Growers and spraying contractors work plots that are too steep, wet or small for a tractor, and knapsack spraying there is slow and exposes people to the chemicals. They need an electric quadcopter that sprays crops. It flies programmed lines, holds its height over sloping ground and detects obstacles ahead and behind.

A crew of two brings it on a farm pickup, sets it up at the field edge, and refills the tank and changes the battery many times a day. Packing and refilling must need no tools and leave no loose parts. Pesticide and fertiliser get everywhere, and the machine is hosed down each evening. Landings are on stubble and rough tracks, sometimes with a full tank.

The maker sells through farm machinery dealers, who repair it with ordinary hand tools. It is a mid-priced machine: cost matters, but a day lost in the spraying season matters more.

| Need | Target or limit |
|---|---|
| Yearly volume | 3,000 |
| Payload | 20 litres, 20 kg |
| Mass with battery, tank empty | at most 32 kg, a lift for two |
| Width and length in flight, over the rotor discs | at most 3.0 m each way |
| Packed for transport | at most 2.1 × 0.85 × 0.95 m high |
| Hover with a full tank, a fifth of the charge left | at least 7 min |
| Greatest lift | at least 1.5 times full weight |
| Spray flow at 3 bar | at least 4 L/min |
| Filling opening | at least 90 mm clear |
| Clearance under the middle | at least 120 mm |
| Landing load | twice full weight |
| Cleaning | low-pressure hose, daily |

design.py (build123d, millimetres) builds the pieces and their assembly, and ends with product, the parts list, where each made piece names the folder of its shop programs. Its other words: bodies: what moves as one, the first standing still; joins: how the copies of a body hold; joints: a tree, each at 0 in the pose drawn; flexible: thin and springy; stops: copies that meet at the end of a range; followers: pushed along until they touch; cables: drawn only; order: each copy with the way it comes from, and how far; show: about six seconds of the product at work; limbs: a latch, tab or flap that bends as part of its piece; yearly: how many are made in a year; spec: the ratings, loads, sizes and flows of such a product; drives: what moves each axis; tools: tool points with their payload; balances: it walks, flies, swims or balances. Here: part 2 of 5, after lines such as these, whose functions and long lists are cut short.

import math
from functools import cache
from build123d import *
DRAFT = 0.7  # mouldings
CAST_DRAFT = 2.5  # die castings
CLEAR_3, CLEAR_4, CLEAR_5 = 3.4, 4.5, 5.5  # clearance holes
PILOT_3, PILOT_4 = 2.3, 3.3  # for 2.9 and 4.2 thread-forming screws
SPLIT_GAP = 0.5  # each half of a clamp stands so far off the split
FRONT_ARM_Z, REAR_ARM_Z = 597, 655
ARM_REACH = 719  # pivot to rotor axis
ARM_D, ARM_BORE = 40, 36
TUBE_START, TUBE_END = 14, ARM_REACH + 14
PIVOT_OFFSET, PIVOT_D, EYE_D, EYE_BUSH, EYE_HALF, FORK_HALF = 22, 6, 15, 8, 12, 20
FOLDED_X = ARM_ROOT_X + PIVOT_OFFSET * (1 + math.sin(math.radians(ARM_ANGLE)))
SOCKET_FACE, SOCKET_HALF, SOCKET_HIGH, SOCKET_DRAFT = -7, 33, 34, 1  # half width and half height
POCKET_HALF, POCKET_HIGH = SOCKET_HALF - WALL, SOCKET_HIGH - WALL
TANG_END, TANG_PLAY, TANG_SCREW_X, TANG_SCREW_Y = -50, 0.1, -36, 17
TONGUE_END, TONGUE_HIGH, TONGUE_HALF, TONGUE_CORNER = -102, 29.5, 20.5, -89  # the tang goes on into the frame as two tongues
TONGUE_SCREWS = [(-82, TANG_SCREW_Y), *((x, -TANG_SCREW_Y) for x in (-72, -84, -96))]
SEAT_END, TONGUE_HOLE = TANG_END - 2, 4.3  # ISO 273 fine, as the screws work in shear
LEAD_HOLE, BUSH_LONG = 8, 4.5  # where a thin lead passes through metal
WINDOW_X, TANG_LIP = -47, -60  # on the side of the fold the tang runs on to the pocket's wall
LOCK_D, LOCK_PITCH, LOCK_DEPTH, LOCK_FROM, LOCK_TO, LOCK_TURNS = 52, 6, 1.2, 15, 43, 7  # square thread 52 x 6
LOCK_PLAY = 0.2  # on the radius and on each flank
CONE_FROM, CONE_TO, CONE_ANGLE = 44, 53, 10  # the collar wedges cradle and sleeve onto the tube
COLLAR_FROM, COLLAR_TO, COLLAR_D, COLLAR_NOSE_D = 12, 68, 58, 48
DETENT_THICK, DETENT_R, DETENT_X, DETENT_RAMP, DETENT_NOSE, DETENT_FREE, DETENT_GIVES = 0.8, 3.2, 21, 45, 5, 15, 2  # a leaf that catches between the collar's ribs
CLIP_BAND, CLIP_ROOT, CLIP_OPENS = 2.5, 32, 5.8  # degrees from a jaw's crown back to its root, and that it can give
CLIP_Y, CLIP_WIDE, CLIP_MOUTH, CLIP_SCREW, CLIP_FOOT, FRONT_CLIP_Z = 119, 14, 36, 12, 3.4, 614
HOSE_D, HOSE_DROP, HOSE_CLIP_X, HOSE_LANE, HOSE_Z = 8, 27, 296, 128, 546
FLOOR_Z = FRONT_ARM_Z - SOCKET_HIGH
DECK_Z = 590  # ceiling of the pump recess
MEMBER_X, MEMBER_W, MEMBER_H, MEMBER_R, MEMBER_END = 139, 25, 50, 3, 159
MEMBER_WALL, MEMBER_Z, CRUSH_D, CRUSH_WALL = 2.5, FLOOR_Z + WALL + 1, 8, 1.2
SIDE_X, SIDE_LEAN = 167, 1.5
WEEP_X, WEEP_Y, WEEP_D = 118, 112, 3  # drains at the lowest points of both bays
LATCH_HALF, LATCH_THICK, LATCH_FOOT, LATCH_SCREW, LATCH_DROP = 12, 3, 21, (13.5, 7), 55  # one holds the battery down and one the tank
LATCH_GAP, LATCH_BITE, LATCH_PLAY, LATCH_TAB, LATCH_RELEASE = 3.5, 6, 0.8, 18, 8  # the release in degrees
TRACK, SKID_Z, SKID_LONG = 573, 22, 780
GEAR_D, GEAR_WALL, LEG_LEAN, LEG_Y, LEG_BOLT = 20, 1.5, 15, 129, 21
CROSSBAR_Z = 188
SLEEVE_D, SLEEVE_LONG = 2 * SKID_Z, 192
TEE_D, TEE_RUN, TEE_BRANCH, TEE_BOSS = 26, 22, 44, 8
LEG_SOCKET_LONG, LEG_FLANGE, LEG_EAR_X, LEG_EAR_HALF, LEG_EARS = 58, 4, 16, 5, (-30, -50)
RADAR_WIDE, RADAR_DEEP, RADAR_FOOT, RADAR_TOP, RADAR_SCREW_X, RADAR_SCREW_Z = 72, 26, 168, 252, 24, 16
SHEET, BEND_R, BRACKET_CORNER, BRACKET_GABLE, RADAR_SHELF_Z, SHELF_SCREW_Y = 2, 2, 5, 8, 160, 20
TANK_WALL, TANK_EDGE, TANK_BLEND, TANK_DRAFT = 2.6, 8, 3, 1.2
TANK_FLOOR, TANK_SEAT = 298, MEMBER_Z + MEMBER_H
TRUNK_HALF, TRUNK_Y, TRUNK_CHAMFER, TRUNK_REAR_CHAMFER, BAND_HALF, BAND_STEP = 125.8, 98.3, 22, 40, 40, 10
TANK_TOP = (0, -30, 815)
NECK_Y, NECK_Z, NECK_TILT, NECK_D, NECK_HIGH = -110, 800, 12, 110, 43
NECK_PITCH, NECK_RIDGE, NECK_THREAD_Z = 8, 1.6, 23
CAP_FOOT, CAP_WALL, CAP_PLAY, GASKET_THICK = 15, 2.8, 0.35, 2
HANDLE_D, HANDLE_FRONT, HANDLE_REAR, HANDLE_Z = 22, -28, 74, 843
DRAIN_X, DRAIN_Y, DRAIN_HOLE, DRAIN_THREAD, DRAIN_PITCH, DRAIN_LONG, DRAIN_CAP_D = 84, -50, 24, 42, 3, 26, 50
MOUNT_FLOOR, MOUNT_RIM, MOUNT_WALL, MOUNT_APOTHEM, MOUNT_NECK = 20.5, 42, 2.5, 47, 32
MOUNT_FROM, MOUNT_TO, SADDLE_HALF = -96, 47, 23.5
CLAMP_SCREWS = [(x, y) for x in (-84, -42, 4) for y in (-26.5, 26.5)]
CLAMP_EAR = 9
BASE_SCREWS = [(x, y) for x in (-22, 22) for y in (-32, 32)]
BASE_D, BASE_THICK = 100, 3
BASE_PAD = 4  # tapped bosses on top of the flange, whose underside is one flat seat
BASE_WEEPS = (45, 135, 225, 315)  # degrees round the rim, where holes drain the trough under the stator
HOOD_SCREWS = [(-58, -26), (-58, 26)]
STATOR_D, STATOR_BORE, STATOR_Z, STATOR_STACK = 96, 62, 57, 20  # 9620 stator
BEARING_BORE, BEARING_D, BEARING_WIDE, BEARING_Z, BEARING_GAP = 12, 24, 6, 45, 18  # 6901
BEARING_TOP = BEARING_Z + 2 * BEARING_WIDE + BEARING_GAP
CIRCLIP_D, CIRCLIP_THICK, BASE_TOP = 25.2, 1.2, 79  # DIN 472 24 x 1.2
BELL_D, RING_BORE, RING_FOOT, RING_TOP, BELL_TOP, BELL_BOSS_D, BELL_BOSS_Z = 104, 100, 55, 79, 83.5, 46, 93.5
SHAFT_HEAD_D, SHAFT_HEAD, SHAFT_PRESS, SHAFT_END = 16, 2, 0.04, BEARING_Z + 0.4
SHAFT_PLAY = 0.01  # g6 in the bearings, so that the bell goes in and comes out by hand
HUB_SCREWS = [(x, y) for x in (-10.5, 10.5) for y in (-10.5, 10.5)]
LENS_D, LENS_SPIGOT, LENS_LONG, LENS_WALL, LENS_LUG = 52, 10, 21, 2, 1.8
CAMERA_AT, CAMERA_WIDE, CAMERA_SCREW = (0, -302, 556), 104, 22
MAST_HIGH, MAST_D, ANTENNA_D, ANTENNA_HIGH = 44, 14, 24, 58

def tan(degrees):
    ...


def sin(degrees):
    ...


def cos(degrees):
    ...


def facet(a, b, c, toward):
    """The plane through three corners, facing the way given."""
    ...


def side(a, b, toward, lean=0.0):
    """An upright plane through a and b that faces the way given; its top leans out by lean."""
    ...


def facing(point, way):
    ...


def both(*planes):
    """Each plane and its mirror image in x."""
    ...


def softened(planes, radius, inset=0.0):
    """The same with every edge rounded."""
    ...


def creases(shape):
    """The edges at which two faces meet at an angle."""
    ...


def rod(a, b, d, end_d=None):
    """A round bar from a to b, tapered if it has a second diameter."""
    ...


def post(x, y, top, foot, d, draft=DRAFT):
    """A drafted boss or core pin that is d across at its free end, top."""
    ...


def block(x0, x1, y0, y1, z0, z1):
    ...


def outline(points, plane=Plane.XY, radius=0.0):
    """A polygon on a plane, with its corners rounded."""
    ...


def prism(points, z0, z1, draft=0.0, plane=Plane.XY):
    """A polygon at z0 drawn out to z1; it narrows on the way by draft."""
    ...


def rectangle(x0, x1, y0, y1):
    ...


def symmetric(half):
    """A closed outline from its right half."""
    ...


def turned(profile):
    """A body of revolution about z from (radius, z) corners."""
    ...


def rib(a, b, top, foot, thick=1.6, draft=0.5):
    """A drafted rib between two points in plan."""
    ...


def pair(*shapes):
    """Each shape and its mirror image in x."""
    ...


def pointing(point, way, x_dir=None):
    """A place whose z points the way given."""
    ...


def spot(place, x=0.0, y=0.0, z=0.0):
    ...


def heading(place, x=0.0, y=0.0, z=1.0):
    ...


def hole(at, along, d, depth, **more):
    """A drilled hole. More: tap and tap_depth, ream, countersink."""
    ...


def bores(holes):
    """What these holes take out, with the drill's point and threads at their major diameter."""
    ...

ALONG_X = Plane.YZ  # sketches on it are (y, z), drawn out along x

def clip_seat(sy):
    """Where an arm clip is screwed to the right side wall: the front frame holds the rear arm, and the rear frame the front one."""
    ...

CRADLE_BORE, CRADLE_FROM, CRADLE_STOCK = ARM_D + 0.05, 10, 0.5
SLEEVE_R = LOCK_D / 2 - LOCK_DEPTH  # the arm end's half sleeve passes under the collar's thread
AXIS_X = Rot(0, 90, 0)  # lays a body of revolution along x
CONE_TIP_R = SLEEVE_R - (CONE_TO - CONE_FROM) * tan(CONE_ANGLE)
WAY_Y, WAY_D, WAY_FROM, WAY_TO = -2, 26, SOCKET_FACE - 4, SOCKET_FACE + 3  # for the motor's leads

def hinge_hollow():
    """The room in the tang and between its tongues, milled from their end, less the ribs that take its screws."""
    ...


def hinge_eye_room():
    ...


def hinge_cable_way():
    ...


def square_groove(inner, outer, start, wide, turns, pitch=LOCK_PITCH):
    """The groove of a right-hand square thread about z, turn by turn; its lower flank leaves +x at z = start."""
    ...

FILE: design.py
@cache
def hinge_blank():
    """Forged and rough-machined: tongues, tang, flange, fork and cradle."""
    flange, slope, tip = WAY_TO, (CONE_TO - SOCKET_FACE) * tan(1.3), TONGUE_HIGH + 0.2
    with BuildPart() as tongues:
        add(prism(rectangle(-TONGUE_HALF, TONGUE_HALF, -40, 40), TONGUE_END, TANG_END, -1, ALONG_X))
        add(prism(rectangle(-40, 40, -tip, tip), TONGUE_END, TANG_END, -0.5, ALONG_X), mode=Mode.INTERSECT)
        split(bisect_by=facing((TONGUE_CORNER, TONGUE_HALF, 0), (-1, 1.1, 0)), keep=Keep.BOTTOM)  # clears the side member
    with BuildPart() as cradle:
        add(AXIS_X * turned([(ARM_D / 2 - CRADLE_STOCK - slope, SOCKET_FACE), (LOCK_D / 2 + CRADLE_STOCK + slope / 2, SOCKET_FACE), (LOCK_D / 2 + CRADLE_STOCK, LOCK_TO), (CONE_TIP_R + CRADLE_STOCK, CONE_TO), (ARM_D / 2 - CRADLE_STOCK, CONE_TO)]))
        split(bisect_by=facing((flange, 0, 0), (tan(1.2), 1, 0)), keep=Keep.BOTTOM)
    with BuildPart() as lug:
        with BuildSketch(Plane.XY.offset(EYE_HALF)):
            Polygon((SOCKET_FACE, 2), (flange, 2), (4.5, PIVOT_OFFSET - 6.6), (0, PIVOT_OFFSET), (-0.4, PIVOT_OFFSET + 8), (SOCKET_FACE, PIVOT_OFFSET + 8.4), align=None)
            with Locations((0, PIVOT_OFFSET)):
                Circle(8)
        extrude(amount=FORK_HALF - EYE_HALF + 1)
        add(prism(rectangle(-5, 40, EYE_HALF + 0.1, FORK_HALF + 0.05), SOCKET_FACE, 10, 0.8, ALONG_X), mode=Mode.INTERSECT)
    with BuildPart() as hinge:
        add(prism(rectangle(TANG_PLAY - POCKET_HALF, POCKET_HALF - TANG_PLAY, TANG_PLAY - POCKET_HIGH, POCKET_HIGH - TANG_PLAY), SOCKET_FACE, TANG_LIP, SOCKET_DRAFT, ALONG_X))
        add(block(TANG_LIP - 1, TANG_END, -40, TANG_SCREW_Y, -40, 40), mode=Mode.SUBTRACT)
        add(prism(rectangle(1.2 - SOCKET_HALF, 13.4, 1 - SOCKET_HIGH, SOCKET_HIGH - 1), SOCKET_FACE, flange, CAST_DRAFT, ALONG_X))
        add(hinge_eye_room(), mode=Mode.SUBTRACT)
        add([tongues.part, cradle.part, lug.part, lug.part.mirror(Plane.XY)])
        add([hinge_hollow(), hinge_cable_way()], mode=Mode.SUBTRACT)
    return hinge.part


def hinge_holes():
    taps = [hole((TANG_SCREW_X, y, z * POCKET_HIGH), (0, 0, -z), 3.3, 14, tap=4, tap_depth=11) for y in (-TANG_SCREW_Y, TANG_SCREW_Y) for z in (1, -1)]
    leads = [hole((TANG_SCREW_X, 0, z * POCKET_HIGH), (0, 0, -z), LEAD_HOLE, 9) for z in (1, -1)]
    taps += [hole((x, y, z * TONGUE_HIGH), (0, 0, -z), 3.3, 15, tap=4, tap_depth=12) for x, y in TONGUE_SCREWS for z in (1, -1)]
    return [*taps, *leads, hole((0, PIVOT_OFFSET, FORK_HALF + 1), (0, 0, -1), 5.8, 2 * FORK_HALF + 5, ream=PIVOT_D)]


GROOVE_START, GROOVE_WIDE = LOCK_FROM - 5, LOCK_PITCH / 2


@cache
def make_hinge_piece():
    r, root, bore = LOCK_D / 2, LOCK_D / 2 - LOCK_DEPTH, CRADLE_BORE / 2
    with BuildPart() as hinge:
        add(hinge_blank())
        add(AXIS_X * turned([(r + 6, CRADLE_FROM), (root, CRADLE_FROM), (root, LOCK_FROM), (r, LOCK_FROM), (r, LOCK_TO - 1), (root, LOCK_TO + 0.2), (root, CONE_FROM), (CONE_TIP_R, CONE_TO),
                             (bore + 0.3, CONE_TO), (bore, CONE_TO - 0.3), (bore, CRADLE_FROM - 1), (0, CRADLE_FROM - 1), (0, CONE_TO + 2), (r + 6, CONE_TO + 2)]), mode=Mode.SUBTRACT)
        add([block(TONGUE_END - 1, SEAT_END, -30, 30, s * TONGUE_HIGH, s * 40) for s in (1, -1)], mode=Mode.SUBTRACT)  # milled seats
        for turn in square_groove(root + 0.01, r + 1, GROOVE_START, GROOVE_WIDE, 6):
            add(AXIS_X * Rot(0, 0, 90) * turn, mode=Mode.SUBTRACT)
        add(bores(hinge_holes()), mode=Mode.SUBTRACT)
    return hinge.part


KEYS = [(x, angle) for x in (22, 36) for angle in (-40, 40)]  # screws through sleeve and tube into the arm end: x, and degrees from the side of the fold
KEY_HOLE, KEY_HEAD, KEY_SUNK, PEG_X, PEG_D = 3.2, 6.72, 0.35, -42, 5  # a peg in the motor mount clocks it on the tube


def key_place(x, angle):
    """On the sleeve's outside, with z pointing out of it."""
    return Rot(angle, 0, 0) * pointing((x, SLEEVE_R, 0), (0, 1, 0))


def key_holes(d, depth, **more):
    return [hole(key_place(*key).position, -heading(key_place(*key)), d, depth, **more) for key in KEYS]


@cache
def make_arm_tube():
    with BuildPart() as tube:
        with BuildSketch(ALONG_X.offset(TUBE_START)):
            Circle(ARM_D / 2)
            Circle(ARM_BORE / 2, mode=Mode.SUBTRACT)
        extrude(amount=TUBE_END - TUBE_START)
        add([*bores(key_holes(KEY_HOLE, 8)), post(ARM_REACH + PEG_X, 0, -ARM_D, ARM_D, PEG_D + 0.1, 0)], mode=Mode.SUBTRACT)
    return tube.part


ARM_END_FROM, ARM_END_TO, ARM_END_BORE, GLUE_GAP, NECK_FROM, NECK_TO = TUBE_START - 4.5, 64, 29.6, 0.15, 15, 24.5
GUSSET_X, GUSSET_Y = 6, 8  # two cheeks beside the bore carry the neck into the flange


def arm_end_core():
    return rod((0, 0, 0), (ARM_END_TO, 0, 0), ARM_END_BORE - 3, ARM_END_BORE)


@cache
def arm_end_blank():
    """A plug that is bonded into the tube, with a flange, and the pivot eye on a neck beside it."""
    flange, plug, neck = ARM_D / 2 - 0.2, ARM_BORE / 2 - GLUE_GAP, COLLAR_FROM - 0.5
    with BuildPart() as eye:
        add(prism([(0, NECK_FROM), (GUSSET_X, GUSSET_Y), (neck, GUSSET_Y), (neck, NECK_TO - 1.5), (4, NECK_TO + 0.5), (0, NECK_TO + 0.5)], 0, EYE_HALF - 0.2, 1.5))
        add(post(0, PIVOT_OFFSET, EYE_HALF, 0, EYE_D - 0.7, 1.5))
        add(post(0, PIVOT_OFFSET, 0, EYE_HALF, EYE_BUSH - 2, 2.8), mode=Mode.SUBTRACT)
        mirror(about=Plane.XY)
    with BuildPart() as end:
        add(AXIS_X * turned([(0, ARM_END_FROM - 1.2), (flange, ARM_END_FROM), (flange, TUBE_START - 0.6), (plug, TUBE_START), (plug, ARM_END_TO - 1), (plug - 1, ARM_END_TO), (0, ARM_END_TO)]))
        add(eye.part)
        add(arm_end_core(), mode=Mode.SUBTRACT)
    return end.part


def arm_end_holes():
    return [hole((0, PIVOT_OFFSET, EYE_HALF + 1), (0, 0, -1), EYE_BUSH - 0.2, 2 * EYE_HALF + 5, ream=EYE_BUSH), *key_holes(2.5, 16, tap=3, tap_depth=14)]


@cache
def make_arm_end():
    with BuildPart() as end:
        add(arm_end_blank())
        add(bores(arm_end_holes()), mode=Mode.SUBTRACT)
    return end.part


SLEEVE_SPLIT = 0.6


def key_seats():
    head = KEY_HEAD / 2
    return [key_place(*key) * turned([(0, 1), (head + KEY_SUNK + 1, 1), (KEY_HOLE / 2, KEY_HOLE / 2 - head - KEY_SUNK), (KEY_HOLE / 2, -7), (0, -7)]) for key in KEYS]


@cache
def sleeve_moulding():
    """Fills the collar opposite the cradle, and ends in the other half of the cone."""
    with BuildPart() as sleeve:
        add(AXIS_X * turned([(ARM_D / 2, TUBE_START), (SLEEVE_R, TUBE_START + 0.1), (SLEEVE_R, CONE_FROM), (CONE_TIP_R, CONE_TO), (ARM_D / 2, CONE_TO)]))
        split(bisect_by=facing((0, SLEEVE_SPLIT, 0), (0, 1, 0)), keep=Keep.TOP)
    return sleeve.part


@cache
def make_arm_sleeve():
    with BuildPart() as sleeve:
        add(sleeve_moulding())
        add(key_seats(), mode=Mode.SUBTRACT)
    return sleeve.part


COLLAR_LONG, COLLAR_THREAD, COLLAR_CONE = COLLAR_TO - COLLAR_FROM, CONE_FROM + 1 - COLLAR_FROM, CONE_TO + 1.5 - COLLAR_FROM
COLLAR_RIBS, RIB_LONG, RIB_R = 18, 36, COLLAR_D / 2 + 0.7


def collar_cone(z):
    """The cone's radius at that height in the collar."""
    return SLEEVE_R - (z + COLLAR_FROM - CONE_FROM) * tan(CONE_ANGLE)


COLLAR_NOSE_BORE, COLLAR_MINOR, COLLAR_MAJOR = ARM_D + 0.2, LOCK_D + 2 * (LOCK_PLAY - LOCK_DEPTH), LOCK_D + 2 * LOCK_PLAY
COLLAR_GROOVE_START, COLLAR_GROOVE_WIDE, COLLAR_RELIEF = GROOVE_START - COLLAR_FROM - GROOVE_WIDE - LOCK_PLAY, GROOVE_WIDE + 2 * LOCK_PLAY, 7


@cache
def collar_moulding():
    r, core, nose = COLLAR_D / 2 - 0.5, COLLAR_MINOR / 2 - 0.3, COLLAR_NOSE_BORE / 2 - 0.3
    with BuildPart() as collar:
        add(turned([(core, 0), (r + 0.4, 0), (r - 0.1, RIB_LONG + 3), (COLLAR_NOSE_D / 2, RIB_LONG + 10), (COLLAR_NOSE_D / 2 - 0.3, COLLAR_LONG), (nose - 0.3, COLLAR_LONG), (nose, COLLAR_CONE - 0.3),
                    (collar_cone(COLLAR_CONE) - 0.3, COLLAR_CONE - 0.3), (core - 0.4, COLLAR_THREAD - 0.3)]))
        with PolarLocations(0, COLLAR_RIBS, 180 / COLLAR_RIBS):  # for the hand, and for the detent spring
            add(prism([(r - 1, -2.7), (RIB_R, -0.9), (RIB_R, 0.9), (r - 1, 2.7)], 0, RIB_LONG, DRAFT))
    return collar.part


@cache
def make_lock_collar():
    """Screws over the cradle until its cone has drawn cradle and sleeve tight round the tube."""
    minor, major, nose, relief = COLLAR_MINOR / 2, COLLAR_MAJOR / 2, COLLAR_NOSE_BORE / 2, COLLAR_THREAD - COLLAR_RELIEF
    with BuildPart() as collar:
        add(collar_moulding())
        add(turned([(0, 0), (minor + 0.8, 0), (minor, 0.8), (minor, relief), (major, relief), (major, COLLAR_THREAD), (collar_cone(COLLAR_THREAD), COLLAR_THREAD),
                    (collar_cone(COLLAR_CONE), COLLAR_CONE), (nose, COLLAR_CONE), (nose, COLLAR_LONG), (0, COLLAR_LONG)]), mode=Mode.SUBTRACT)
        for turn in square_groove(minor - 1, major - 0.01, COLLAR_GROOVE_START, COLLAR_GROOVE_WIDE, 6):
            add((Rot(0, 0, 90) * turn) & block(-40, 40, -40, 40, -20, COLLAR_THREAD - 1), mode=Mode.SUBTRACT)
    return collar.part


DETENT_CREST = SOCKET_HIGH - (COLLAR_D / 2 - 0.15)  # above the socket's underside, in a valley between two ribs
DETENT_SLOPE = (DETENT_CREST - (2 * DETENT_R + DETENT_THICK) * (1 - cos(DETENT_RAMP))) / sin(DETENT_RAMP)
DETENT_FLAT, DETENT_TAIL = DETENT_X - (2 * DETENT_R + DETENT_THICK) * sin(DETENT_RAMP) - DETENT_SLOPE * cos(DETENT_RAMP), 4


def detent_plan(end):
    wide = TANG_SCREW_Y + 5
    half = [(end, DETENT_NOSE / 2), (DETENT_FLAT - 2, DETENT_NOSE / 2), (TANG_SCREW_X + 6, wide), (TANG_SCREW_X - 6, wide)]
    return [*half, *((x, -y) for x, y in half[::-1])]


@cache
def make_detent_spring():
    """Lies under z = 0, on an arm socket's two lower screws; its tail leads the collar onto the crest."""
    middle, up, down = DETENT_R + DETENT_THICK / 2, Vector(cos(DETENT_RAMP), sin(DETENT_RAMP)), Vector(cos(DETENT_RAMP), -sin(DETENT_RAMP))
    with BuildPart() as spring:
        with BuildSketch(Plane.XZ):
            with BuildLine():
                flat = Line((TANG_SCREW_X - 8, -DETENT_THICK / 2), (DETENT_FLAT, -DETENT_THICK / 2))
                knee = JernArc(flat @ 1, (1, 0), middle, DETENT_RAMP)
                slope = Line(knee @ 1, knee @ 1 + up * DETENT_SLOPE)
                crest = JernArc(slope @ 1, up, middle, -2 * DETENT_RAMP)
                Line(crest @ 1, crest @ 1 + down * DETENT_TAIL)
            trace(line_width=DETENT_THICK)
        extrude(amount=SOCKET_HALF, both=True)
        add(prism(detent_plan(DETENT_X + 20), -5, 15), mode=Mode.INTERSECT)
        add([post(TANG_SCREW_X, y, -2, 1, CLEAR_4, 0) for y in (-TANG_SCREW_Y, TANG_SCREW_Y)], mode=Mode.SUBTRACT)
    return spring.part


def clip_place(sx, sy):
    """x out of the wall, y along it upward, z along the folded arm."""
    seat = clip_seat(sy)
    return pointing((sx * seat.X, seat.Y, seat.Z), (0, -sx, 0), (sx * cos(SIDE_LEAN), 0, -sin(SIDE_LEAN)))


def clip_centre(sy):
    return (clip_place(1, sy).inverse() * Pos(FOLDED_X, sy * CLIP_Y, REAR_ARM_Z if sy < 0 else FRONT_ARM_Z)).position


def clip_screw_holes():
    return [rod((CLIP_FOOT, 0, z), (0, 0, z), CLEAR_4, CLEAR_4 + 0.1) for z in (-CLIP_SCREW, CLIP_SCREW)]


def clip_jaws(sy):
    """Each jaw's box, its root, and the way that it turns about z as it opens."""
    c, reach, root = clip_centre(sy), ARM_D / 2 + 12, Vector(-sin(CLIP_ROOT), cos(CLIP_ROOT)) * ARM_D / 2
    return [([[c.X + root.X, c.Y + min(s * 8, s * reach), -CLIP_WIDE], [c.X + reach, c.Y + max(s * 8, s * reach), CLIP_WIDE]], (c.X + root.X, c.Y + s * root.Y, 0), s) for s in (1, -1)]


def arm_clip(sy):
    """A C that the folded tube snaps into, on a ribbed stalk."""
    c, band, half = clip_centre(sy), CLIP_BAND, CLIP_WIDE / 2
    r, mouth, level = ARM_D / 2 + 0.05, CLIP_MOUTH / 2, Pos(c.X, c.Y) * Rot(0, 0, SIDE_LEAN)
    lip = math.sqrt(r * r - mouth * mouth)
    stalk = [(CLIP_FOOT - 1, -12), (c.X * 0.4, -12 + c.Y * 0.15), (c.X - 15.5, c.Y - 14.5), (c.X - 18.5, c.Y + 10.5), (c.X * 0.4, 12 + c.Y * 0.15), (CLIP_FOOT - 1, 12)]
    pocket = [(CLIP_FOOT + 0.1, -9.4), (c.X * 0.4 - 1, -9.4 + c.Y * 0.15), (c.X - 16, c.Y - 11.8), (c.X - 17.5, c.Y + 8), (c.X * 0.4 + 1, 9.4 + c.Y * 0.15), (CLIP_FOOT + 0.1, 9.4)]
    with BuildPart() as clip:
        add(prism(stalk, 0, half, 1))
        add(prism(pocket, 1.1, half + 1, -1), mode=Mode.SUBTRACT)
        add(prism(rectangle(-1, CLIP_FOOT, -14, 14), 0, CLIP_SCREW + 6, DRAFT) & block(0, 9, -20, 20, 0, 30))
        add(post(c.X, c.Y, half, 0, 2 * (r + band), 1))
        for s in (1, -1):  # lead-in horns
            add(level * prism([(lip - 1, s * mouth), (lip + 8.5, s * mouth), (lip + 7, s * (mouth + 1.6 + band)), (lip - 1, s * (mouth + band - 0.6))], 0, half, 1))
        add(rod((c.X, c.Y, -1), (c.X, c.Y, half + 1), 2 * r), mode=Mode.SUBTRACT)
        add(level * prism([(x, y) for y, x in symmetric([(mouth, 0), (mouth, lip + 1.5), (mouth + 7, lip + 21)])], -1, half + 1), mode=Mode.SUBTRACT)
        mirror(about=Plane.XY)
        add(clip_screw_holes(), mode=Mode.SUBTRACT)
    return clip.part


@cache
def make_front_clip():
    return arm_clip(-1)


@cache
def make_rear_clip():
    return arm_clip(1)


@cache
def make_hose_clip():
    """A rubber band round the tube, with an eye for the hose."""
    with BuildPart() as clip:
        with BuildSketch():
            Circle(ARM_D / 2 + 2)
            with Locations((0, -HOSE_DROP)):
                Circle(HOSE_D / 2 + 2.2)
                Circle(HOSE_D / 2 + 0.3, mode=Mode.SUBTRACT)
            Circle(ARM_D / 2 - 0.6, mode=Mode.SUBTRACT)
        extrude(amount=4, both=True)
    return clip.part


# ---------------------------------------------------------------- landing gear
def leg_x(z):
    return TRACK / 2 - (z - SKID_Z) * tan(LEG_LEAN)


LEG_FOOT = GEAR_D / 2 + 0.5  # the leg ends so far from the skid's axis
LEG_LONG = (FLOOR_Z - SKID_Z) / cos(LEG_LEAN) - LEG_FOOT - 6
CROSSBAR_LONG = 2 * (leg_x(CROSSBAR_Z) - 14)


def lead_hole(z):
    """Through one wall of a tube, for a radar's lead."""
    return [hole((-GEAR_D / 2 - 1, 0, z), (1, 0, 0), LEAD_HOLE, GEAR_D / 2)]


LEG_LEAD_Z = (CROSSBAR_Z - SKID_Z) / cos(LEG_LEAN) - LEG_FOOT + 3
LEG_HOLES, CROSSBAR_HOLES = lead_hole(LEG_LEAD_Z), lead_hole(CROSSBAR_LONG / 2)


def gear_tube(long, holes=()):
    with BuildPart() as tube:
        with BuildSketch():
            Circle(GEAR_D / 2)
            Circle(GEAR_D / 2 - GEAR_WALL, mode=Mode.SUBTRACT)
        extrude(amount=long)
        for bore in bores(holes):
            add(bore, mode=Mode.SUBTRACT)
    return tube.part


@cache
def make_leg():
    return gear_tube(LEG_LONG, LEG_HOLES)


@cache
def make_crossbar():
    return gear_tube(CROSSBAR_LONG, CROSSBAR_HOLES)


@cache
def make_skid():
    return gear_tube(SKID_LONG)


@cache
def make_foot_sleeve():
    with BuildPart() as sleeve:
        with BuildSketch():
            Circle(SLEEVE_D / 2)
            Circle(GEAR_D / 2 - 0.5, mode=Mode.SUBTRACT)
        extrude(amount=SLEEVE_LONG)
    return sleeve.part


UNDER_FRAME = Plane.XY.rotated((0, LEG_LEAN, 0))  # in the leg socket's axes, whose z runs up the leg
LEG_BOLT_X, LEG_FLANGE_END = MEMBER_X - leg_x(FLOOR_Z), LEG_BOLT + 8.5


def leg_socket_core():
    """The lead for the leg's bore, and the clamping slit."""
    return post(0, 0, 6, -LEG_SOCKET_LONG - 1, GEAR_D - 2 * GEAR_WALL, 1) + prism(rectangle(0, 26, -1.3, 1.3), -LEG_SOCKET_LONG - 1, -18, 0.5)


def leg_ear_half(z):
    return LEG_EAR_HALF + (LEG_SOCKET_LONG + z) * tan(0.6)


@cache
def leg_socket_moulding():
    end = LEG_FLANGE_END
    with BuildPart() as socket:
        add(prism([(-15, 0), (-14, -9), (LEG_BOLT_X - 7, -end), (LEG_BOLT_X + 8, -end), (22.5, -8), (22.5, 8), (LEG_BOLT_X + 8, end), (LEG_BOLT_X - 7, end), (-14, 9)], 10, -14, 1))
        split(bisect_by=UNDER_FRAME.offset(-LEG_FLANGE), keep=Keep.TOP)
        add(post(0, 0, -LEG_SOCKET_LONG, 6, TEE_D, 0.5))
        add(prism(rectangle(9, LEG_EAR_X + 4.5, -LEG_EAR_HALF, LEG_EAR_HALF), -LEG_SOCKET_LONG, 0, -0.6))
        split(bisect_by=UNDER_FRAME, keep=Keep.BOTTOM)
        add([leg_socket_core(), leg_ear_core()], mode=Mode.SUBTRACT)
    return socket.part


def leg_ear_core():
    """Above the slit the lug is cored from the flange's side."""
    return prism(rectangle(13.5, LEG_EAR_X + 1.8, -2.4, 2.4), -15, 0, -1)


def leg_socket_holes():
    bolts = [hole(UNDER_FRAME.from_local_coords((LEG_BOLT_X, y, 1)), -UNDER_FRAME.z_dir, CRUSH_D + 0.1, LEG_FLANGE + 4) for y in (-LEG_BOLT, LEG_BOLT)]
    return [hole((0, 0, -LEG_SOCKET_LONG), (0, 0, 1), GEAR_D, LEG_SOCKET_LONG - 6), *bolts] + [hole((LEG_EAR_X, -8, z), (0, 1, 0), CLEAR_3, 17) for z in LEG_EARS]


@cache
def make_leg_socket():
    with BuildPart() as socket:
        add(leg_socket_moulding())
        add(bores(leg_socket_holes()), mode=Mode.SUBTRACT)
    return socket.part


def tee_screws(skew):
    """The run lies along x; the branch along y, turned by skew."""
    offset = GEAR_D / 2 + 3.6
    crotch = [(s * offset, (offset - s * offset * sin(skew)) / cos(skew)) for s in (1, -1)]
    return [spot(Rot(0, 0, skew), x, y) for x, y in [*crotch, (offset, TEE_BRANCH - 6), (-offset, TEE_BRANCH - 6)]]


def tee_bores(skew):
    return [rod((-TEE_RUN - 2, 0, 0), (TEE_RUN + 2, 0, 0), GEAR_D), Rot(0, 0, skew) * Rot(0, 30, 0) * rod((0, 0, 0), (0, TEE_BRANCH + 2, 0), GEAR_D)]


def tee_half(skew, pilots):
    """One half of a split tee. Pilots: which of its four screw holes take the thread."""
    top = TEE_D / 2
    with BuildPart() as half:
        add(rod((-TEE_RUN - 1, 0, 0), (TEE_RUN + 1, 0, 0), TEE_D) & prism(rectangle(-TEE_RUN, TEE_RUN, -20, 20), 0, top + 1, 1.5))
        add(Rot(0, 0, skew) * (rod((0, 0, 0), (0, TEE_BRANCH + 1, 0), TEE_D - 0.6) & prism(rectangle(-20, 20, 0, TEE_BRANCH), 0, top + 1, 1.5)))
        for p, pilot in zip(tee_screws(skew), pilots):
            add(post(p.X, p.Y, TEE_BOSS if pilot else TEE_BOSS / 2, 0, 7.4, 1))
        split(bisect_by=Plane.XY.offset(SPLIT_GAP), keep=Keep.TOP)
        add(tee_bores(skew), mode=Mode.SUBTRACT)
        for p, pilot in zip(tee_screws(skew), pilots):
            add(post(p.X, p.Y, -1, top, PILOT_3 if pilot else CLEAR_3, 0), mode=Mode.SUBTRACT)
            if not pilot:
                add(post(p.X, p.Y, TEE_BOSS / 2, top, 6, 1), mode=Mode.SUBTRACT)
    return half.part


@cache
def make_skid_tee_half():
    return tee_half(0, (True, False, True, False))


@cache
def make_cross_tee():
    return tee_half(LEG_LEAN, (True,) * 4)


@cache
def make_cross_tee_cap():
    return tee_half(-LEG_LEAN, (False,) * 4)


# ---------------------------------------------------------------- brackets of radars and camera
def radar_holes():
    return [(x, z) for x in (-RADAR_SCREW_X, RADAR_SCREW_X) for z in (-RADAR_SCREW_Z, RADAR_SCREW_Z)]


def shelf_holes():
    return [(x, y) for x in (-RADAR_SCREW_X, RADAR_SCREW_X) for y in (SHELF_SCREW_Y - 6, SHELF_SCREW_Y + 14)]


SHELF_DROP, SHELF_DEEP, RADAR_PLATE_TOP = CROSSBAR_Z - RADAR_SHELF_Z, 42, RADAR_TOP + 6 - CROSSBAR_Z


@cache
def make_radar_bracket():
    """Its upright lies against the crossbar at y = 0; z = 0 is the crossbar's axis."""
    peak = RADAR_PLATE_TOP + BRACKET_GABLE
    with BuildPart() as bracket:
        with BuildSketch(ALONG_X):
            Polygon((-SHEET, peak), (-SHEET, -SHELF_DROP), (SHELF_DEEP, -SHELF_DROP), (SHELF_DEEP, SHEET - SHELF_DROP), (0, SHEET - SHELF_DROP), (0, peak), align=None)
            fillet(vertices().sort_by_distance((-SHEET, -SHELF_DROP, 0))[0], BEND_R + SHEET)
            fillet(vertices().sort_by_distance((0, SHEET - SHELF_DROP, 0))[0], BEND_R)
        extrude(amount=RADAR_WIDE / 2, both=True)
        fillet(edges().filter_by(Axis.Z).group_by(Axis.Y)[-1], BRACKET_CORNER)
        extrude(outline(symmetric([(RADAR_WIDE / 2, -2 * SHELF_DROP), (RADAR_WIDE / 2, RADAR_PLATE_TOP), (0, peak)]), Plane.XZ, BRACKET_CORNER), 2 * SHELF_DEEP, both=True, mode=Mode.INTERSECT)
        add([rod((0, -5, 0), (0, 1, 0), LEAD_HOLE + 1), *(rod((x, -5, z), (x, 1, z), CLEAR_3) for x, z in radar_holes())], mode=Mode.SUBTRACT)
        add([post(x, y, -SHELF_DROP - 1, 3 - SHELF_DROP, CLEAR_3, 0) for x, y in shelf_holes()], mode=Mode.SUBTRACT)
    return bracket.part


@cache
def make_radar_saddle():
    """Presses the crossbar, which lies along x, against a plate at z = -10."""
    foot = -GEAR_D / 2 + 2 * SPLIT_GAP
    with BuildPart() as saddle:
        add(rod((-8, 0, 0), (8, 0, 0), TEE_D))
        add(prism(rectangle(-8, 8, -TEE_D / 2 - 0.2, TEE_D / 2 + 0.2), foot, 0, 1.2))
        add(prism(rectangle(-8, 8, -RADAR_SCREW_Z - 5, RADAR_SCREW_Z + 5), foot, foot + 4, 1.2))
        add(prism(rectangle(-6, 6, -30, 30), foot, TEE_D, 1), mode=Mode.INTERSECT)
        add([rod((-9, 0, 0), (9, 0, 0), GEAR_D), prism(rectangle(-9, 9, -GEAR_D / 2, GEAR_D / 2), 0, foot - 1, -1)], mode=Mode.SUBTRACT)
        for y in (-RADAR_SCREW_Z, RADAR_SCREW_Z):
            add([post(0, y, foot - 1, foot + 5, CLEAR_3, 0), post(0, y, foot + 4, TEE_D, 6, 1)], mode=Mode.SUBTRACT)
    return saddle.part


CAMERA_DROP, CAMERA_CHEEK, CAMERA_TAIL = DECK_Z - CAMERA_AT[2], 11, 8


@cache
def make_camera_bracket():
    """A U that hangs from z = 0."""
    half, low = CAMERA_WIDE / 2, -CAMERA_DROP - CAMERA_TAIL
    with BuildPart() as bracket:
        with BuildSketch(Plane.XZ):
            Polygon((-half - SHEET, 0), (-half - SHEET, low), (-half, low), (-half, -SHEET), (half, -SHEET), (half, low), (half + SHEET, low), (half + SHEET, 0), align=None)
            rows = vertices().group_by(Axis.Y)
            fillet(rows[-1], BEND_R + SHEET)
            fillet(vertices().filter_by(lambda v: abs(v.Y + SHEET) < 0.01 and abs(abs(v.X) - half) < 0.01), BEND_R)
        extrude(amount=CAMERA_CHEEK, both=True)
        fillet(edges().filter_by(Axis.X).group_by(Axis.Z)[0], BRACKET_CORNER)
        add(rod((-half - 5, 0, -CAMERA_DROP), (half + 5, 0, -CAMERA_DROP), CLEAR_3), mode=Mode.SUBTRACT)
        add([post(x, 0, -5, 1, CLEAR_3, 0) for x in (-CAMERA_SCREW, CAMERA_SCREW)], mode=Mode.SUBTRACT)
    return bracket.part


MAST_FOOT, MAST_STUD = 3, 8


@cache
def mast_moulding():
    """Stands on two of a front socket's screws; the antenna's lead goes down inside it."""
    with BuildPart() as mast:
        with BuildSketch():
            SlotCenterToCenter(2 * TANG_SCREW_Y, 11, rotation=90)
            Circle(MAST_D / 2 + 3)
        extrude(amount=MAST_FOOT)
        add(post(0, 0, MAST_HIGH, MAST_FOOT, MAST_D))
        add(post(0, 0, MAST_HIGH + 1, -1, MAST_STUD - 1.8, 0.8), mode=Mode.SUBTRACT)
        add([post(0, y, -1, 5, CLEAR_4, 0) for y in (-TANG_SCREW_Y, TANG_SCREW_Y)], mode=Mode.SUBTRACT)
    return mast.part


def mast_holes():
    return [hole((0, 0, MAST_HIGH), (0, 0, -1), 6.8, 24, tap=MAST_STUD, tap_depth=14)]


@cache
def make_antenna_mast():
    with BuildPart() as mast:
        add(mast_moulding())
        add(bores(mast_holes()), mode=Mode.SUBTRACT)
    return mast.part


# ---------------------------------------------------------------- tank
NECK = Pos(0, NECK_Y, NECK_Z) * Rot(NECK_TILT, 0, 0)
CAP_BORE = NECK_D + 2 * (NECK_RIDGE + CAP_PLAY)
CAP_CEILING = NECK_HIGH + GASKET_THICK


def helix_ridge(radius, height, z, turns):
    """A right-hand thread ridge on that radius, in half turns."""
    sink, out = -0.6, []
    for k in range(round(2 * turns)):
        section = Face(Wire.make_polygon([(radius + sink, 0, -1.7), (radius + height, 0, -0.6), (radius + height, 0, 0.6), (radius + sink, 0, 1.7)]))
        half_turn = Solid.sweep(section, Wire([Edge.make_helix(NECK_PITCH, NECK_PITCH / 2, radius)]), is_frenet=True)
        out.append(Pos(0, 0, z + k * NECK_PITCH / 2) * Rot(0, 0, 90 + 180 * k) * half_turn)
    return out


def handle(inset):
    with BuildPart() as bar:
        with BuildLine(Plane.YZ) as path:
            FilletPolyline((HANDLE_FRONT - 6, 780), (HANDLE_FRONT, HANDLE_Z + 4), (HANDLE_REAR - 2, HANDLE_Z - 6), (HANDLE_REAR + 1, 770), radius=14)
        with BuildSketch(Plane(path.line @ 0, z_dir=path.line % 0)):
            Circle(HANDLE_D / 2 - inset)
        sweep(path=path.line)
    return bar.part

@cache
def tank_body(inset):
    """The tank's outside, or with inset the room in it."""
    lean, shoulder = tan(TANK_DRAFT), facet((100, -30, 797), (168, -88, 688), (163, 80, 686), (1, 0, 1))
    head = both(
        facing(TANK_TOP, (0.13, -0.17, 1)), facing(TANK_TOP, (0.13, 0.19, 1)), shoulder,
        side((168, -88, 688), (163, 80, 688), (1, 0, 0)),
        side((0, -176, 790), (103, -161, 790), (0, -1, 0)),  # brow over the canopy
        side((103, -161, 770), (168, -86, 770), (1, -1, 0)),
        facing((0, -174, 769), (lean, -1, -0.616)),  # overhang
        facing((0, TRUNK_Y, 0), (lean, 1, 0)), side((140, TRUNK_Y, 0), (164, 76, 0), (1, 1, 0)),
        facing((MEMBER_X - MEMBER_W / 2 + MEMBER_R, 0, TANK_SEAT), (tan(0.6), 0, -1)))
    ends = both(facing((0, 0, TANK_FLOOR), (lean, 0, -1))) + [facing((0, 0, 690), (0, 0, 1))]
    trunk = ends + both(
        facing((0, TRUNK_Y - 2, 0), (lean, 1, 0)), facing((0, BAND_STEP - TRUNK_Y, 0), (lean, -1, 0)), facing((TRUNK_HALF, 0, 0), (1, 0, 0)),
        facing((TRUNK_HALF, TRUNK_Y - TRUNK_REAR_CHAMFER, 0), (1, 1, 0)), facing((TRUNK_HALF, BAND_STEP + TRUNK_CHAMFER - TRUNK_Y, 0), (1, -1, 0)))
    # A raised band runs down the front in place of a groove, which would lock in the mould
    band = both(facing((0, -TRUNK_Y, 0), (lean, -1, 0)), facing((BAND_HALF, BAND_STEP - TRUNK_Y, 0), (1, -1.2, 0)), facing((0, 0, TANK_FLOOR + 10), (lean, 0, -1))) + [
        facing((0, -20, 0), (0, 1, 0)), facing((0, 0, 670), (0, 0, 1))]
    scoop = [Plane(shoulder.offset(-13).origin, z_dir=-shoulder.z_dir), facing((142, 0, 698), (-0.25, 0, -1)), facing((0, 0, 830), (0, 0, 1)), facing((260, 0, 0), (1, 0, 0)),
             facing((118, -96, 752), (-0.5, -1, -0.45)), facing((128, 70, 730), (-0.5, 1, 0)), facing((98, -38, 790), (-0.5, -1, 0.9))]
    grip = [facing((156, 0, 0), (-1, 0, 0)), facing((260, 0, 0), (1, 0, 0)), facing((160, 0, 664), (-0.1, 0, 1)), facing((160, 0, 638), (-0.5, 0, -1)),
            facing((160, -58, 0), (-0.4, -1, 0)), facing((160, 30, 0), (-0.4, 1, 0))]
    ledge = MEMBER_Z - LATCH_DROP - LATCH_PLAY  # of a pocket for the latch
    catch = [facing((TRUNK_HALF - 11, 0, 0), (-1, 0, 0)), facing((260, 0, 0), (1, 0, 0)), facing((TRUNK_HALF - LATCH_BITE, 0, ledge), (-lean, 0, -1)), facing((TRUNK_HALF, 0, ledge + 28), (-0.4, 0, 1)),
             facing((TRUNK_HALF, -LATCH_HALF - 12, 0), (-0.4, -1, 0)), facing((TRUNK_HALF, LATCH_HALF + 12, 0), (-0.4, 1, 0))]
    with BuildPart() as lower:
        add(softened(trunk, TANK_EDGE, inset))
        add(pair(softened(catch, 4, -inset)), mode=Mode.SUBTRACT)
        fillet(creases(lower.part), 2.5 if inset else 3.5)
    with BuildPart() as body:
        add(softened(head, TANK_EDGE, inset))
        add([*pair(softened(scoop, 5, -inset)), *pair(softened(grip, 4, -inset))], mode=Mode.SUBTRACT)
        fillet(creases(body.part), TANK_EDGE - 1 - inset)
        add([lower.part, softened(band, TANK_EDGE, inset), handle(inset)])
        add(NECK * Rot(0, 0, 45) * rod((0, 0, -18), (0, 0, NECK_HIGH + 12 + inset), NECK_D - 2 * inset))
        fillet([e for e in creases(body.part) if e.center().Z < TANK_TOP[2] + 10], TANK_BLEND + inset)
    return body.part


@cache
def tank_blown():
    """The outside as blown, with the neck's thread and its untrimmed length."""
    with BuildPart() as tank:
        add(tank_body(0))
        add([NECK * ridge for ridge in helix_ridge(NECK_D / 2, NECK_RIDGE, NECK_THREAD_Z, 1.5)])
    return tank.part


def tank_underside(x):
    """A place on the tank's bottom, with z pointing out of it."""
    return pointing((x, DRAIN_Y, TANK_FLOOR + abs(x) * tan(TANK_DRAFT)), (math.copysign(tan(TANK_DRAFT), x), 0, -1), (0, 1, 0))


def tank_holes():
    return [hole(spot(tank_underside(x), z=2), -heading(tank_underside(x)), DRAIN_HOLE, 15) for x in (-DRAIN_X, DRAIN_X)]


@cache
def make_tank():
    with BuildPart() as tank:
        add(tank_blown())
        add(tank_body(TANK_WALL), mode=Mode.SUBTRACT)
        add(NECK * rod((0, 0, NECK_HIGH), (0, 0, NECK_HIGH + 20), NECK_D + 6), mode=Mode.SUBTRACT)
        add(bores(tank_holes()), mode=Mode.SUBTRACT)
    return tank.part


CAP_D, CAP_MINOR, CAP_RELIEF, CAP_RELIEF_D, VENT_D = CAP_BORE + 4.4, NECK_D + 2 * CAP_PLAY, 7.5, CAP_BORE + 0.4, 12
CAP_GROOVE_START, CAP_GROOVE_WIDE = NECK_THREAD_Z - 2 * NECK_PITCH - 1.6, 3.6


@cache
def filler_cap_moulding():
    """In the neck's axes."""
    r, top = CAP_D / 2, CAP_CEILING + CAP_WALL
    with BuildPart() as cap:
        add(turned([(CAP_MINOR / 2 - 0.1, CAP_FOOT), (r + 0.4, CAP_FOOT), (r, top - 2), (r - 2, top), (0, top), (0, CAP_CEILING), (CAP_MINOR / 2 - 0.4, CAP_CEILING)]))
        with PolarLocations(0, 12):
            add(prism(rectangle(r - 1, r + 1.6, -5, 5), CAP_FOOT, top - 4, 1))  # grips
        add(ring(22, 26, top - 1, top + 2))
        with PolarLocations(0, 6):
            add(rib((12, 0), (r - 5, 0), top + 1.4, top - 1, 1.8, 2))
        add(post(0, 0, CAP_CEILING - 1, top + 1, VENT_D, 0), mode=Mode.SUBTRACT)
    return cap.part


@cache
def make_filler_cap():
    minor, major, relief = CAP_MINOR / 2, CAP_RELIEF_D / 2, NECK_HIGH - CAP_RELIEF
    with BuildPart() as cap:
        add(filler_cap_moulding())
        add(turned([(0, CAP_FOOT), (minor + 0.8, CAP_FOOT), (minor, CAP_FOOT + 0.8), (minor, relief), (major, relief), (major, NECK_HIGH), (minor, NECK_HIGH), (minor, CAP_CEILING), (0, CAP_CEILING)]), mode=Mode.SUBTRACT)
        for turn in square_groove(minor - 1, CAP_BORE / 2, CAP_GROOVE_START, CAP_GROOVE_WIDE, 4, NECK_PITCH):
            add(Rot(0, 0, 90) * turn, mode=Mode.SUBTRACT)
    return cap.part


GASKET_BORE, GASKET_D, GASKET_FREE = NECK_D - 12, CAP_MINOR + 0.2, 2.5


@cache
def make_cap_gasket():
    return ring(GASKET_BORE, GASKET_D, 0, GASKET_FREE)


DRAIN_CORE_D, DRAIN_FLANGE, DRAIN_CAP_FROM, DRAIN_GASKET = DRAIN_THREAD - 8, 3, 9, 3.2


@cache
def drain_neck_moulding():
    """z points away from the tank; the spigot centres it for spin welding."""
    r, core, spigot = DRAIN_THREAD / 2 + 0.3, DRAIN_CORE_D / 2, DRAIN_HOLE / 2 - 0.05
    with BuildPart() as neck:
        add(turned([(spigot - 2, -2.5), (spigot, -2.5), (spigot, 0), (r + 3, 0), (r + 3, DRAIN_FLANGE), (r + 0.25, DRAIN_FLANGE), (r, DRAIN_LONG), (core + 0.3, DRAIN_LONG), (core, DRAIN_FLANGE), (spigot - 1.9, DRAIN_FLANGE)]))
    return neck.part


@cache
def make_drain_neck():
    r = DRAIN_THREAD / 2
    with BuildPart() as neck:
        add(drain_neck_moulding())
        add(turned([(r, DRAIN_FLANGE), (r + 2, DRAIN_FLANGE), (r + 2, DRAIN_LONG), (r - 1.8, DRAIN_LONG), (r, DRAIN_LONG - 1.8)]), mode=Mode.SUBTRACT)
    return neck.part


DRAIN_CAP_DEEP, DRAIN_CAP_THREAD = DRAIN_LONG + DRAIN_GASKET - DRAIN_CAP_FROM, DRAIN_LONG - DRAIN_CAP_FROM


@cache
def drain_cap_moulding():
    r, core, top = DRAIN_CAP_D / 2 - 1.4, DRAIN_THREAD / 2 - 0.55 * DRAIN_PITCH, DRAIN_CAP_DEEP + 2.6
    with BuildPart() as cap:
        add(turned([(core, 0), (r + 0.3, 0), (r, top - 1.5), (r - 1.5, top), (0, top), (0, DRAIN_CAP_DEEP), (core - 0.25, DRAIN_CAP_DEEP)]))
        with PolarLocations(0, 12):
            add(prism(rectangle(r - 1, r + 1.4, -1.5, 1.5), 0, top - 3, DRAFT))
    return cap.part


@cache
def make_drain_cap():
    with BuildPart() as cap:
        add(drain_cap_moulding())
        add(post(0, 0, -1, DRAIN_CAP_THREAD, DRAIN_THREAD, 0), mode=Mode.SUBTRACT)
    return cap.part


# ---------------------------------------------------------------- motor sets
def mount_plan(inset=0.0):
    """An octagon under the motor, with a neck toward the body."""
    a, neck = MOUNT_APOTHEM - inset, MOUNT_NECK - inset
    b = a * tan(22.5)
    half = [(a, b + 6), (b, a), (-b, a), (neck - a - b, neck), (MOUNT_FROM + inset, neck)]
    return [*half, *((x, -y) for x, y in half[::-1])]


SADDLE_RIBS = [(MOUNT_FROM + 1, MOUNT_FROM + 6), (-64, -60), (-24, -20), (8, 13), (MOUNT_TO - LENS_SPIGOT + LENS_LUG + 1, MOUNT_TO - 1)]
MOUNT_DECK, CABLE_HOLE = MOUNT_FLOOR + 3, rectangle(20, 37, -15, 15)


def mount_room():
    with BuildPart() as room:
        add(prism(mount_plan(MOUNT_WALL), MOUNT_RIM, MOUNT_DECK, CAST_DRAFT))
        for x, y in BASE_SCREWS:
            tie = rib((x, y), (x + math.copysign(9, x), y + math.copysign(9, y)), MOUNT_RIM, MOUNT_FLOOR, 5, CAST_DRAFT)
            add([post(x, y, MOUNT_RIM, MOUNT_FLOOR, 8.5, CAST_DRAFT), tie], mode=Mode.SUBTRACT)
        for x, y in HOOD_SCREWS:
            add([post(x, y, MOUNT_RIM, MOUNT_FLOOR, 6, CAST_DRAFT), rib((x, y), (x, y * 1.3), MOUNT_RIM, MOUNT_FLOOR, 5.9, CAST_DRAFT)], mode=Mode.SUBTRACT)
        add(prism(CABLE_HOLE, MOUNT_DECK, MOUNT_FLOOR, 5))
    return room.part


@cache
def mount_casting():
    """A tub for the controller, on a ribbed saddle."""
    with BuildPart() as mount:
        add(prism(rectangle(MOUNT_FROM + 1, MOUNT_TO - 1, -SADDLE_HALF - 0.5, SADDLE_HALF + 0.5), MOUNT_FLOOR, SPLIT_GAP, 1.5))
        add([post(x, y, SPLIT_GAP, MOUNT_FLOOR + 1, 7.6, 1.5) for x, y in CLAMP_SCREWS])
        for (_, x0), (x1, _) in zip(SADDLE_RIBS, SADDLE_RIBS[1:]):
            add(prism(rectangle(x0, x1, -ARM_D / 2 - 1, ARM_D / 2 + 1), 0, MOUNT_FLOOR, CAST_DRAFT), mode=Mode.SUBTRACT)
        add(rod((MOUNT_FROM - 1, 0, 0), (MOUNT_TO + 1, 0, 0), ARM_D), mode=Mode.SUBTRACT)
        add(prism(mount_plan(), MOUNT_RIM, MOUNT_FLOOR, 1.5))
        add(mount_room(), mode=Mode.SUBTRACT)
        add(post(PEG_X, 0, ARM_BORE / 2 - 0.5, MOUNT_FLOOR + 1, PEG_D - 0.15, 2))
    return mount.part


def mount_holes():
    return [*(hole((x, y, SPLIT_GAP), (0, 0, 1), 3.3, 16, tap=4, tap_depth=12) for x, y in CLAMP_SCREWS),
            *(hole((x, y, MOUNT_FLOOR), (0, 0, 1), CLEAR_4, MOUNT_RIM - MOUNT_FLOOR + 1) for x, y in BASE_SCREWS),
            *(hole((x, y, MOUNT_RIM), (0, 0, -1), 2.5, 11, tap=3, tap_depth=8) for x, y in HOOD_SCREWS)]


@cache
def make_motor_mount():
    with BuildPart() as mount:
        add(mount_casting())
        add(bores(mount_holes()), mode=Mode.SUBTRACT)
    return mount.part


CLAMP_PAD, CLAMP_PAD_Z, CLAMP_FLANGE = (-48, 26), -32, 31.5


@cache
def make_motor_clamp():
    """The lower half of the tube clamp, with a ribbed pad for accessories."""
    with BuildPart() as clamp:
        add(rod((MOUNT_FROM - 1, 0, 0), (MOUNT_TO + 1, 0, 0), 2 * SADDLE_HALF - 1))
        add(prism(rectangle(MOUNT_FROM + 1, MOUNT_TO - 1, -40, 40), -SPLIT_GAP, -40, CAST_DRAFT), mode=Mode.INTERSECT)
        add([post(x, y, -CLAMP_EAR, -SPLIT_GAP, 9, CAST_DRAFT) for x, y in CLAMP_SCREWS])
        add(prism(rectangle(CLAMP_SCREWS[0][0], CLAMP_SCREWS[2][0], -CLAMP_FLANGE, CLAMP_FLANGE), -SPLIT_GAP, -3, CAST_DRAFT))
        for y in (-14, 14):
            add(rib((CLAMP_PAD[0], y), (CLAMP_PAD[1], y), CLAMP_PAD_Z + 2, -12, 2.5, CAST_DRAFT))
        for x in (CLAMP_PAD[0] + 3, sum(CLAMP_PAD) / 2, CLAMP_PAD[1] - 3):
            add(rib((x, -17), (x, 17), CLAMP_PAD_Z, -8, 2.5, CAST_DRAFT))
        add(rod((MOUNT_FROM - 2, 0, 0), (MOUNT_TO + 2, 0, 0), ARM_D), mode=Mode.SUBTRACT)
        add([post(x, y, -CLAMP_EAR - 0.1, 0, CLEAR_4, CAST_DRAFT) + post(x, y, -CLAMP_EAR, -30, 7.6, CAST_DRAFT) for x, y in CLAMP_SCREWS], mode=Mode.SUBTRACT)
    return clamp.part


HOOD_TO, HOOD_TOP, HOOD_PLATE = -64, 56, 2


def hood_hollow():
    return prism(rectangle(MOUNT_FROM + 2.2, HOOD_TO - 2.2, 2.2 - MOUNT_NECK, MOUNT_NECK - 2.2), MOUNT_RIM, HOOD_TOP - 2, 4)


@cache
def make_controller_hood():
    with BuildPart() as hood:
        add(prism(rectangle(MOUNT_FROM, HOOD_TO, -MOUNT_NECK, MOUNT_NECK), MOUNT_RIM, HOOD_TOP, 4))
        fillet(edges().filter_by(lambda e: e.center().Z > MOUNT_RIM + 1), 2.5)
        add(prism(rectangle(HOOD_TO - 3, -36, -MOUNT_NECK, MOUNT_NECK), MOUNT_RIM, MOUNT_RIM + HOOD_PLATE))
        add([hood_hollow(), post(0, 0, MOUNT_RIM - 1, HOOD_TOP, BASE_D + 0.6, 0), *(post(x, y, MOUNT_RIM - 1, MOUNT_RIM + 3, CLEAR_3, 0) for x, y in HOOD_SCREWS)], mode=Mode.SUBTRACT)
    return hood.part


STOCK = 0.5  # left on die castings for the lathe
BASE_FLANGE_Z, BASE_LIP_D, STATOR_SEAT_TOP = MOUNT_RIM + BASE_THICK, 21, STATOR_Z + 14
PHASE_X, PHASE_PITCH, PHASE_HOLE, PHASE_PIN = -40.3, 8, 9, 5.5  # a slot for the motor's three-pole plug
PHASES = (-PHASE_PITCH, 0, PHASE_PITCH)


def phase_slot(wide, z0, z1, draft=0.0):
    with BuildPart() as slot:
        with BuildSketch(Plane.XY.offset(z0)):
            with Locations((PHASE_X, 0)):
                SlotCenterToCenter(2 * PHASE_PITCH, wide, rotation=90)
        extrude(amount=z1 - z0, taper=-draft)
    return slot.part


@cache
def base_casting():
    """Flange, stator seat and bearing tube, tied by six ribs."""
    seat, bore, z0, z1 = STATOR_BORE / 2 + STOCK, BEARING_D / 2 - STOCK, MOUNT_RIM, BASE_FLANGE_Z
    with BuildPart() as base:
        add(turned([(BASE_LIP_D / 2 - 0.5, z0), (BASE_D / 2, z0), (BASE_D / 2 - 0.3, RING_FOOT - 1), (BASE_D / 2 - 2, RING_FOOT - 1), (BASE_D / 2 - 2.5, z1), (seat + 1.6, z1), (seat + 1.3, STATOR_Z + STOCK), (seat + 0.4, STATOR_Z + STOCK),
                    (seat, STATOR_SEAT_TOP), (seat - 3, STATOR_SEAT_TOP), (seat - 3.8, z1), (16.2, z1), (15.2, BASE_TOP), (bore, BASE_TOP), (bore - 0.9, z1 + STOCK), (BASE_LIP_D / 2 - 0.2, z1 + STOCK)]))
        with PolarLocations(0, 6):
            add(rib((14.5, 0), (seat - 2, 0), STATOR_SEAT_TOP - 3, z1 - 1, 2, CAST_DRAFT))
        for x, y in BASE_SCREWS:
            add([post(x, y, z1 + BASE_PAD, z1 - 1, 8, 4), rib((x, y), Vector(x, y).normalized() * seat, z1 + BASE_PAD, z1 - 1, 5, 4)])
        add(prism(rectangle(BASE_D / 2 - 3, BASE_D / 2 + 0.1, -12, 12), z0, z1, CAST_DRAFT))  # flat for the gate
        add(phase_slot(PHASE_HOLE, z0, z1, 3), mode=Mode.SUBTRACT)
    return base.part


def base_holes():
    weeps = [hole((BASE_D / 2 * cos(a), BASE_D / 2 * sin(a), BASE_FLANGE_Z + 1), (-cos(a), -sin(a), 0), WEEP_D, 4) for a in BASE_WEEPS]
    return [*(hole((x, y, MOUNT_RIM), (0, 0, 1), 3.3, 11, tap=4, tap_depth=9) for x, y in BASE_SCREWS), *weeps]


@cache
def make_stator_base():
    r, seat, groove = BEARING_D / 2, STATOR_BORE / 2 - 0.02, CIRCLIP_D / 2
    with BuildPart() as base:
        add(base_casting())
        add(turned([(0, MOUNT_RIM - 1), (BASE_LIP_D / 2, MOUNT_RIM - 1), (BASE_LIP_D / 2, BEARING_Z), (r, BEARING_Z), (r, BEARING_TOP), (groove, BEARING_TOP), (groove, BEARING_TOP + 1.3), (r, BEARING_TOP + 1.3),
                    (r, BASE_TOP - 0.5), (r + 0.5, BASE_TOP), (18, BASE_TOP), (18, BASE_TOP + 2), (0, BASE_TOP + 2)]), mode=Mode.SUBTRACT)
        add(turned([(seat, STATOR_Z), (seat + 4, STATOR_Z), (seat + 4, STATOR_SEAT_TOP), (seat - 0.5, STATOR_SEAT_TOP), (seat, STATOR_SEAT_TOP - 0.5)]), mode=Mode.SUBTRACT)
        add(bores(base_holes()), mode=Mode.SUBTRACT)
    return base.part


BELL_UNDER, BELL_SPIGOT_Z, BELL_NOSE_D, BELL_VENTS = BELL_TOP - 3, RING_TOP - 2, 15.6, 18
BELL_SPIGOT_WALL = 1.2  # its cast inside runs clear of the stator's teeth


def bell_hollow():
    """The underside of the bell as cast, with the vent slots in its rim."""
    r, hub, nose = RING_BORE / 2, BELL_NOSE_D / 2, BEARING_TOP - STOCK
    with BuildPart() as hollow:
        add(turned([(0, nose - 1), (BELL_D / 2 + 2, nose - 1), (BELL_D / 2 + 2, RING_TOP - STOCK), (r + STOCK + 0.1, RING_TOP - STOCK), (r + STOCK, BELL_SPIGOT_Z), (r - BELL_SPIGOT_WALL, BELL_SPIGOT_Z),
                    (r - BELL_SPIGOT_WALL - 0.4, BELL_UNDER - 1), (r - 4, BELL_UNDER),
                    (BELL_BOSS_D / 2 - 2.6, BELL_UNDER), (BELL_BOSS_D / 2 - 3, BELL_BOSS_Z - 7), (hub + 0.5, BELL_BOSS_Z - 7), (hub, nose), (BEARING_BORE / 2 - STOCK, nose), (BEARING_BORE / 2 - STOCK - 0.7, BELL_BOSS_Z), (0, BELL_BOSS_Z)]))
        with PolarLocations(0, BELL_VENTS, 180 / BELL_VENTS):
            add(prism(rectangle(r - 4, BELL_D / 2 + 1.5, -5.5, 5.5), BELL_SPIGOT_Z - 1, RING_TOP + 1.4, 6))
    return hollow.part


@cache
def bell_casting():
    r, boss = BELL_D / 2, BELL_BOSS_D / 2
    with BuildPart() as bell:
        add(turned([(0, BEARING_TOP - STOCK), (r + 0.4, BEARING_TOP - STOCK), (r + 0.4, RING_TOP - STOCK), (r + 0.25, RING_TOP + 3), (r - 4, BELL_TOP), (boss + 1.5, BELL_TOP), (boss + 0.3, BELL_TOP + 1.2), (boss, BELL_BOSS_Z), (0, BELL_BOSS_Z)]))
        add(bell_hollow(), mode=Mode.SUBTRACT)
    return bell.part


def bell_holes():
    return [hole((x, y, BELL_BOSS_Z), (0, 0, -1), 3.3, 13, tap=4, tap_depth=11) for x, y in HUB_SCREWS]


@cache
def make_bell():
    r, bore = RING_BORE / 2 - 0.02, BEARING_BORE / 2
    with BuildPart() as bell:
        add(bell_casting())
        add(turned([(r, BELL_SPIGOT_Z - 1), (r + 4, BELL_SPIGOT_Z - 1), (r + 4, BELL_TOP), (BELL_D / 2, BELL_TOP), (BELL_D / 2, RING_TOP), (r, RING_TOP)]), mode=Mode.SUBTRACT)
        add(turned([(0, BEARING_TOP - 1), (10, BEARING_TOP - 1), (10, BEARING_TOP), (bore + 0.3, BEARING_TOP), (bore, BEARING_TOP + 0.3), (bore, BELL_BOSS_Z + 1), (0, BELL_BOSS_Z + 1)]), mode=Mode.SUBTRACT)
        add(bores(bell_holes()), mode=Mode.SUBTRACT)
    return bell.part


SHAFT_TAP, SHAFT_DRILL = 11, 16


def shaft_profile():
    """Radius and z, from the lower end to the head."""
    r, press, head, top = (BEARING_BORE - SHAFT_PLAY) / 2, (BEARING_BORE + SHAFT_PRESS) / 2, SHAFT_HEAD_D / 2, BELL_BOSS_Z + SHAFT_HEAD
    return [(r - 0.5, SHAFT_END), (r, SHAFT_END + 0.5), (r, BEARING_TOP + 1), (press, BEARING_TOP + 1.5), (press, BELL_BOSS_Z), (head, BELL_BOSS_Z), (head, top)]


@cache
def make_rotor_shaft():
    with BuildPart() as shaft:
        add(turned([(0, SHAFT_END), *shaft_profile(), (0, BELL_BOSS_Z + SHAFT_HEAD)]))
        add(bores([hole((0, 0, SHAFT_END), (0, 0, 1), 4.2, SHAFT_DRILL, tap=5, tap_depth=SHAFT_TAP)]), mode=Mode.SUBTRACT)
    return shaft.part


def ring(bore, d, z0, z1):
    with BuildPart() as part:
        with BuildSketch(Plane.XY.offset(z0)):
            Circle(d / 2)
            Circle(bore / 2, mode=Mode.SUBTRACT)
        extrude(amount=z1 - z0)
    return part.part


OUTER_SPACER, INNER_SPACER = (21, BEARING_D - 0.1), (BEARING_BORE + 0.2, 15)


@cache
def make_outer_spacer():
    return ring(*OUTER_SPACER, 0, BEARING_GAP)
